Hand-over note: hub dicing blade for thinned wafers

I visited a chip packaging plant that runs a large floor of wafer dicing saws. They want a second source for their hub dicing blade: the thin cutting wheel that comes on its own hub, cuts silicon wafers into chips, and is thrown away whole when worn. We should plan for 200,000 a year. It is a mid-priced consumable. They won't pay for luxury, but one bad blade can ruin a wafer.

**The work**
- Silicon up to 0.4 mm thick, held on tape. The cut goes 0.03 mm into the tape.
- Kerf no wider than 0.030 mm.
- At least 0.1 mm of radial wear before the blade is changed.

**The saw (fixed)**
- Plain spindle pilot, 19.05 mm diameter, with no key.
- Cutting diameter 55.56 mm when new, the trade standard.
- The saw's flange bears on one side, out to 48 mm diameter. A nut bears on the other, out to 31 mm, and clamps with 1,000 N.
- The nut accepts a blade up to 7 mm thick overall.
- Spindle torque is up to 0.4 N m and top speed 60,000 rpm.
- The saw finds the cutting height by electrical contact through the blade to the spindle.

**Other limits**
- Mass no more than 15 g, to spare the spindle bearings.
- Balance grade G16 at 60,000 rpm, checked about the blade's own bore.
- Operators in gloves, or the claws of a blade changer, must be able to fit and remove it without touching the cutting edge.

**Environment**
Room air, with a constant spray of deionised water at 20 to 25 °C. The water carries silicon dust and often dissolved carbon dioxide. The spray has to reach the cut.

---

## What the cut and the saw ask for

The cutting edge must reach through 0.40 mm of silicon and 0.03 mm of tape, and still do so after 0.10 mm of wear. That is 0.53 mm before the hub has any clearance over the wafer.

The kerf limit of 0.030 mm covers the edge's thickness, its wobble and the grains that stand out of its sides. The edge itself must therefore be clearly thinner.

At 60,000 rpm (6,283 rad/s) the edge moves at 6,283 × 0.02778 = 175 m/s. The load cases are spin at that speed, 1,000 N of clamp, and 0.4 N m of torque.

## A cutting edge 0.020 mm thick

I choose 0.020 mm. That leaves 0.010 mm for wobble and grit. If the hub's flange face is flat within 0.0025 mm over 48 mm, the edge wobbles by about 0.003 mm, so the swept width is about 0.023 mm before grains and chipping.

The free height, or exposure, is a trade between reach and stiffness:

| Exposure | Hub above wafer at end of life | Side stiffness, as 1/length³ | Verdict |
|---|---|---|---|
| 0.55 mm | 0.02 mm | 1.8 | Hub almost rubs, no room for water |
| **0.67 mm** | **0.14 mm** | **1** | **Chosen** |
| 1.00 mm | 0.47 mm | 0.30 | Edge wanders too easily |

At 0.67 mm the edge is 33.5 thicknesses tall, which is about as slender as I want to go. The hub's rim is then 55.56 − 2 × 0.67 = 54.22 mm across.

## Holding something that thin

| Way | What happens |
|---|---|
| Make the ring apart and glue it to the hub | A 0.020 mm ring must be handled loose. A glue line uneven by 0.005 mm uses half the kerf allowance, and glue can break the electrical path |
| **Grow the ring on the hub by plating** | The ring is never loose, takes the hub's flatness, and joins metal to metal |

Plating wins. Nickel is deposited with diamond grit of 2 to 6 microns, so that several grains fit across the thickness. A zinc film of under a micron lets the nickel adhere to aluminium.

The bonded band is 3 mm wide, from 48.22 to 54.22 mm diameter. Its inner edge clears the 48 mm flange by 0.11 mm a side, so the flange seats on bare, flat aluminium and not on the plating.

The bond is lightly loaded. Even if it held the whole ring against spin, it would carry 0.000107 kg × 6,283² × 0.026 m = 110 N over 483 mm², or 0.23 MPa on average.

## Freeing the edge without touching it

The ring needs solid metal behind it while it is plated and ground, yet must end up free. Turning the hub back would mean stopping a tool within microns of the nickel. Caustic soda dissolves aluminium and leaves nickel, so I etch the hub back.

The hub is therefore turned with a sacrificial rim, 56.5 mm across and 0.2 mm thick. The etch goes 0.25 mm deep outside 47 mm diameter, which removes that rim and leaves a 15° bevel running out to nothing on the ring, with a small step at 47 mm where the mask ends.

The bevel is meant to let water reach the cut, which a cutting trial has to show. At 30° it would open wider, but the hub would stand 2.8 mm high at the foot of the boss and leave only 3.2 mm to grip. At 15° the boss stands 4.3 mm above its shoulder.

## A hub to clamp and to pinch

The hub is 6 mm thick. Its boss is 32 mm across with a 0.5 mm wide chamfer, which leaves a flat out to 31 mm for the nut. The bore is chamfered 0.5 mm at both mouths to start on the pilot.

There is no key, so friction drives the blade. The nut face alone carries 1,000 N × 0.15 × 12.8 mm = 1.9 N m, against 0.4 N m needed. The clamp puts 1,000 N / 439 mm² = 2.3 MPa on that face, far below yield, if the flange also bears behind the boss. If it is relieved there, the clamp bends the thin part of the hub, so the plant must tell us the flange's inner diameter.

A straight-sided boss gives claws nothing to hook. Mine has a lip 1.2 mm high over a 31 mm neck, with a 45° flank beneath. That gives 0.5 mm of catch a side. The neck's root has a 0.5 mm radius. A flat shoulder, a short 12° ramp and a 3° cone lead from there to the bevel.

A fingertip of 7 mm radius resting on the cone meets the lip at about 22°. It needs friction of tan 22° = 0.40 to lift the blade.

## Why aluminium, and which

In steel this hub would weigh 4.56 cm³ × 7.9 = 36 g, far over the limit, and caustic soda would not etch it. In aluminium it weighs 4.56 × 2.81 = 12.8 g.

Treated as a flat disc, which overstates the load because the real hub thins outwards, the bore sees 0.83 × 2,810 × 6,283² × 0.000753 m² ≈ 70 MPa. That is under a sixth of the yield of 7075-T6, about 460 MPa. A softer grade such as 6061-T6 would also carry it, but 7075-T6 is harder and marks less under the nut and flange.

The ring follows the hub's stretch. The same disc has 27 MPa at the ring's inner edge, where the ring is stretched most, so the nickel sees about 27 × 207/71 = 79 MPa. Even annealed nickel yields above that, at about 100 MPa.

## Materials and processes at 200,000 a year

| Piece | Material | Process | What it asks of the shape |
|---|---|---|---|
| Hub | Aluminium 7075-T6, bare | Turned from bar with diamond tools; flange face ground; bore honed; rim etched after plating | All round faces on one axis, in one chucking; plain through bore; smooth face for the plating mask |
| Blade ring | Nickel (nickel alloy 200) with diamond grit | Plated on the hub, ground to diameter, free edge electropolished | One even thickness, with aluminium behind all of it until the etch |

Plating is slow, but many hubs share a rack. A die-cast hub would still need turning all over, and its pores would spoil plating and balance. Anodising would insulate the hub, so it stays bare.

The bore is honed to 19.0545 mm, the middle of an H5 band that lies wholly above the pilot's size. No finished parts of the blade are bought, only bar, nickel, grit and chemicals.

## From bar to spindle

1. Turn the hub, grind its flange face, hone the bore and wash.
2. Mask, zincate, and plate the ring over the outer band and the sacrificial rim.
3. Grind the ring to 55.56 mm on an arbor in the bore, so that the edge runs true to it.
4. Etch the edge free, electropolish it to bare the grit, rinse.
5. Check every blade's balance about its own bore, on an arbor that expands to fill it, and scrap any beyond G16. Dress, measure, mark and pack by the hub.
6. At the saw, slide it on, tighten the nut, dress the edge true and set the height.

## Checked against the brief

| Target | Verdict |
|---|---|
| 0.4 mm wafer, 0.03 mm into tape, 0.1 mm wear | Met: 0.14 mm left under the hub, or 0.11 mm if the etch leaves only 0.64 mm of exposure |
| Kerf up to 0.030 mm | To be tested: 0.020 mm edge, about 0.023 mm with wobble, plus grains and chipping |
| 55.56 mm cutting diameter, 19.05 mm pilot | Met: 55.56 mm; bore 19.0545 mm |
| Flange to 48 mm, nut to 31 mm | Met: ring starts at 48.22 mm; boss flat reaches 31 mm. Bending under the clamp is open until the flange's inner diameter is known |
| Up to 7 mm thick | Met: 6.02 mm with the ring |
| 0.4 N m without a key | Met: 1.9 N m on the weaker face, at friction 0.15 |
| 60,000 rpm | Met by calculation: 70 MPa in the hub, which yields at about 460; 79 MPa in the ring, which yields at 100 or more |
| Up to 15 g | Met: 12.9 g |
| G16 about the bore | To be tested on every blade: allows the mass 16/6,283 = 0.0025 mm off centre |
| Electrical contact | Met: bare metal from edge to flange |
| Handling clear of the edge | Claws have 0.5 mm of catch; wet gloves to be tested |
| Water reaches the cut | To be tested |
| Deionised water with carbon dioxide | To be tested: it slowly attacks the bond |
| Mid-priced | Not costed: plating time, etching and balancing at 200,000 a year have to be worked out |

Weak spots, all still open:

- **Exposure depends on the etch.** On a 15° bevel, 0.01 mm more depth adds 0.037 mm of exposure, so each batch is etched to measure. The spread within one rack has to be measured before release.
- **The hub's rim is a feather edge.** Only the ring backs it, and a knock will damage both. The pack, not designed yet, must hold the blade by its boss with the rim touching nothing.
- **Play on the pilot adds unbalance.** A bore at the top of H5 can sit 0.0045 mm off centre, more than G16 allows the blade itself. Dressing trues the edge but not the mass. That is 0.0129 kg × 0.0000045 m × 6,283² = 2.3 N on the spindle; the plant must say whether its bearings allow it, or the bore's band must shrink.
- **The balance check isn't costed.** G16 holds for each blade, and a check of one per rack would let an odd blade slip through, so step 5 takes every one. What that adds to the price at 200,000 a year has to be worked out.

design.py (build123d, millimetres) builds the pieces and their assembly, and ends with product, the parts list, where each made piece names the folder of its shop programs. Its other words: bodies: what moves as one, the first standing still; joins: how the copies of a body hold; order: each copy with the way it comes from, and how far; part_of: the larger machine; in_place: wound, tied or threaded where it sits; yearly: how many are made in a year; spec: the ratings, loads, sizes and flows of such a product.

FILE: design.py
from math import radians, tan

from build123d import *


BLADE_D = 55.56  # hub blade standard
SPINDLE_D = 19.05  # hub blade standard: the pilot of the blade spindle
BORE_BAND = 0.009  # H5, all of it over the pilot's size
EXPOSURE = 0.67  # free height of the cutting edge
BLADE_T = 0.02  # for a kerf of 0.020 to 0.025
BOND_W = 3  # band of the ring that is fast to the hub

HUB_T = 6  # from the flange face to the nut face
BOSS_D = 32
SHOULDER_D = 34.4  # flat round the foot of the boss
CONE_D = 36.4  # a short ramp leads from the shoulder down to the cone
BEVEL_D = 47  # the cone ends and the etched bevel begins
CHAMFER = 0.5
LIP_H = 1.2  # fingers or the claws of a blade changer take the boss by this lip
LIP_CHAMFER_H = 0.3
UNDERCUT = 0.5  # beneath the lip, with a flank of 45 degrees
ROOT_R = 0.5
RAMP_ANGLE = 12
CONE_ANGLE = 3
BEVEL_ANGLE = 15  # lets water reach the cut and leaves the boss tall enough to pinch
ETCH_DEPTH = 0.25  # the bevel sinks this far as the cutting edge is freed

BORE_D = SPINDLE_D + BORE_BAND / 2
RIM_D = BLADE_D - 2 * EXPOSURE
RING_BORE_D = RIM_D - 2 * BOND_W
NECK_D = BOSS_D - 2 * UNDERCUT
BANK_D = BEVEL_D + 2 * ETCH_DEPTH  # foot of the bank that the etch leaves at its mask
BANK_Z = (RIM_D - BANK_D) / 2 * tan(radians(BEVEL_ANGLE))
BEVEL_Z = ETCH_DEPTH + (RIM_D - BEVEL_D) / 2 * tan(radians(BEVEL_ANGLE))
CONE_Z = BEVEL_Z + (BEVEL_D - CONE_D) / 2 * tan(radians(CONE_ANGLE))
SHOULDER_Z = CONE_Z + (CONE_D - SHOULDER_D) / 2 * tan(radians(RAMP_ANGLE))


def make_hub():
    """The large face, at z = 0, sits on the saw's flange; the nut presses on the boss and drives by friction."""
    with BuildPart() as hub:
        with BuildSketch(Plane.XZ):
            Polygon(
                (BORE_D / 2, 0),
                (RIM_D / 2, 0),  # the bevel runs out on the ring, which backs it
                (BANK_D / 2, BANK_Z),
                (BEVEL_D / 2, BEVEL_Z),
                (CONE_D / 2, CONE_Z),
                (SHOULDER_D / 2, SHOULDER_Z),
                (NECK_D / 2, SHOULDER_Z),
                (NECK_D / 2, HUB_T - LIP_H - UNDERCUT),
                (BOSS_D / 2, HUB_T - LIP_H),
                (BOSS_D / 2, HUB_T - LIP_CHAMFER_H),
                (BOSS_D / 2 - CHAMFER, HUB_T),
                (BORE_D / 2, HUB_T),
                align=None,
            )
        revolve(axis=Axis.Z)
        circles = hub.edges().filter_by(GeomType.CIRCLE).group_by(SortBy.RADIUS)
        fillet(circles[1].sort_by(Axis.Z)[0], ROOT_R)  # root of the neck
        chamfer(circles[0], CHAMFER)  # mouths of the bore
    return hub.part


def make_blade_ring():
    """Nickel and diamond, plated together on the hub: the grit in its square rim grinds the kerf."""
    with BuildPart() as ring:
        with BuildSketch():
            Circle(BLADE_D / 2)
            Circle(RING_BORE_D / 2, mode=Mode.SUBTRACT)
        extrude(amount=BLADE_T)
    return ring.part


if __name__ == "__main__":
    assembly = Compound(children=[
        Location((0, 0, BLADE_T)) * make_hub(),  # Hub-1
        Location((0, 0, 0)) * make_blade_ring(),  # Blade ring-1
    ])

product = {
    "name": "Hub dicing blade",
    "yearly": 200000,
    "part_of": "wafer dicing saw",
    "pieces": {
        # Bright from diamond turning, with no polishing; the etched bevel is matt
        "Hub": {"folder": "hub", "material": "aluminium 7075-T6", "finish": "bright aluminium"},
        "Blade ring": {"folder": "blade_ring", "material": "nickel alloy 200", "finish": "nickel"},
    },
    # It has no joint of its own; at work it turns all round with the saw's spindle
    "bodies": {"blade": ["Hub-1", "Blade ring-1"]},
    # The plating's own adhesion to the zincated hub: metal on metal, it conducts and has no adhesive
    "joins": [["Blade ring-1", "Hub-1", "glue"]],
    # The ring grows on the oversize hub, is ground true to the bore, and is freed by etching the hub back
    "order": [{"put": ["Hub-1"]}, {"put": ["Blade ring-1"], "in_place": "plated"}],
    "spec": {
        "size": [BLADE_D, BLADE_D, HUB_T + BLADE_T],
        "grams": 13,
        "mates": [["Hub-1", "hub blade", [0, 0, BLADE_T], [0, 0, -1]]],  # the saw's flange bears inside the ring
        "loads": [{"on": "Hub-1", "newtons": 1000, "way": [0, 0, -1]}],  # the blade nut
        "rpm": 60000,
        "wafer": 300,  # thinned to 0.4 or less, which this exposure cuts through until worn
        "wetted": ["Hub-1", "Blade ring-1"],
        "meets": ["deionised water"],  # with silicon dust, and often carbon dioxide
        "range_c": [20, 25],
    },
}
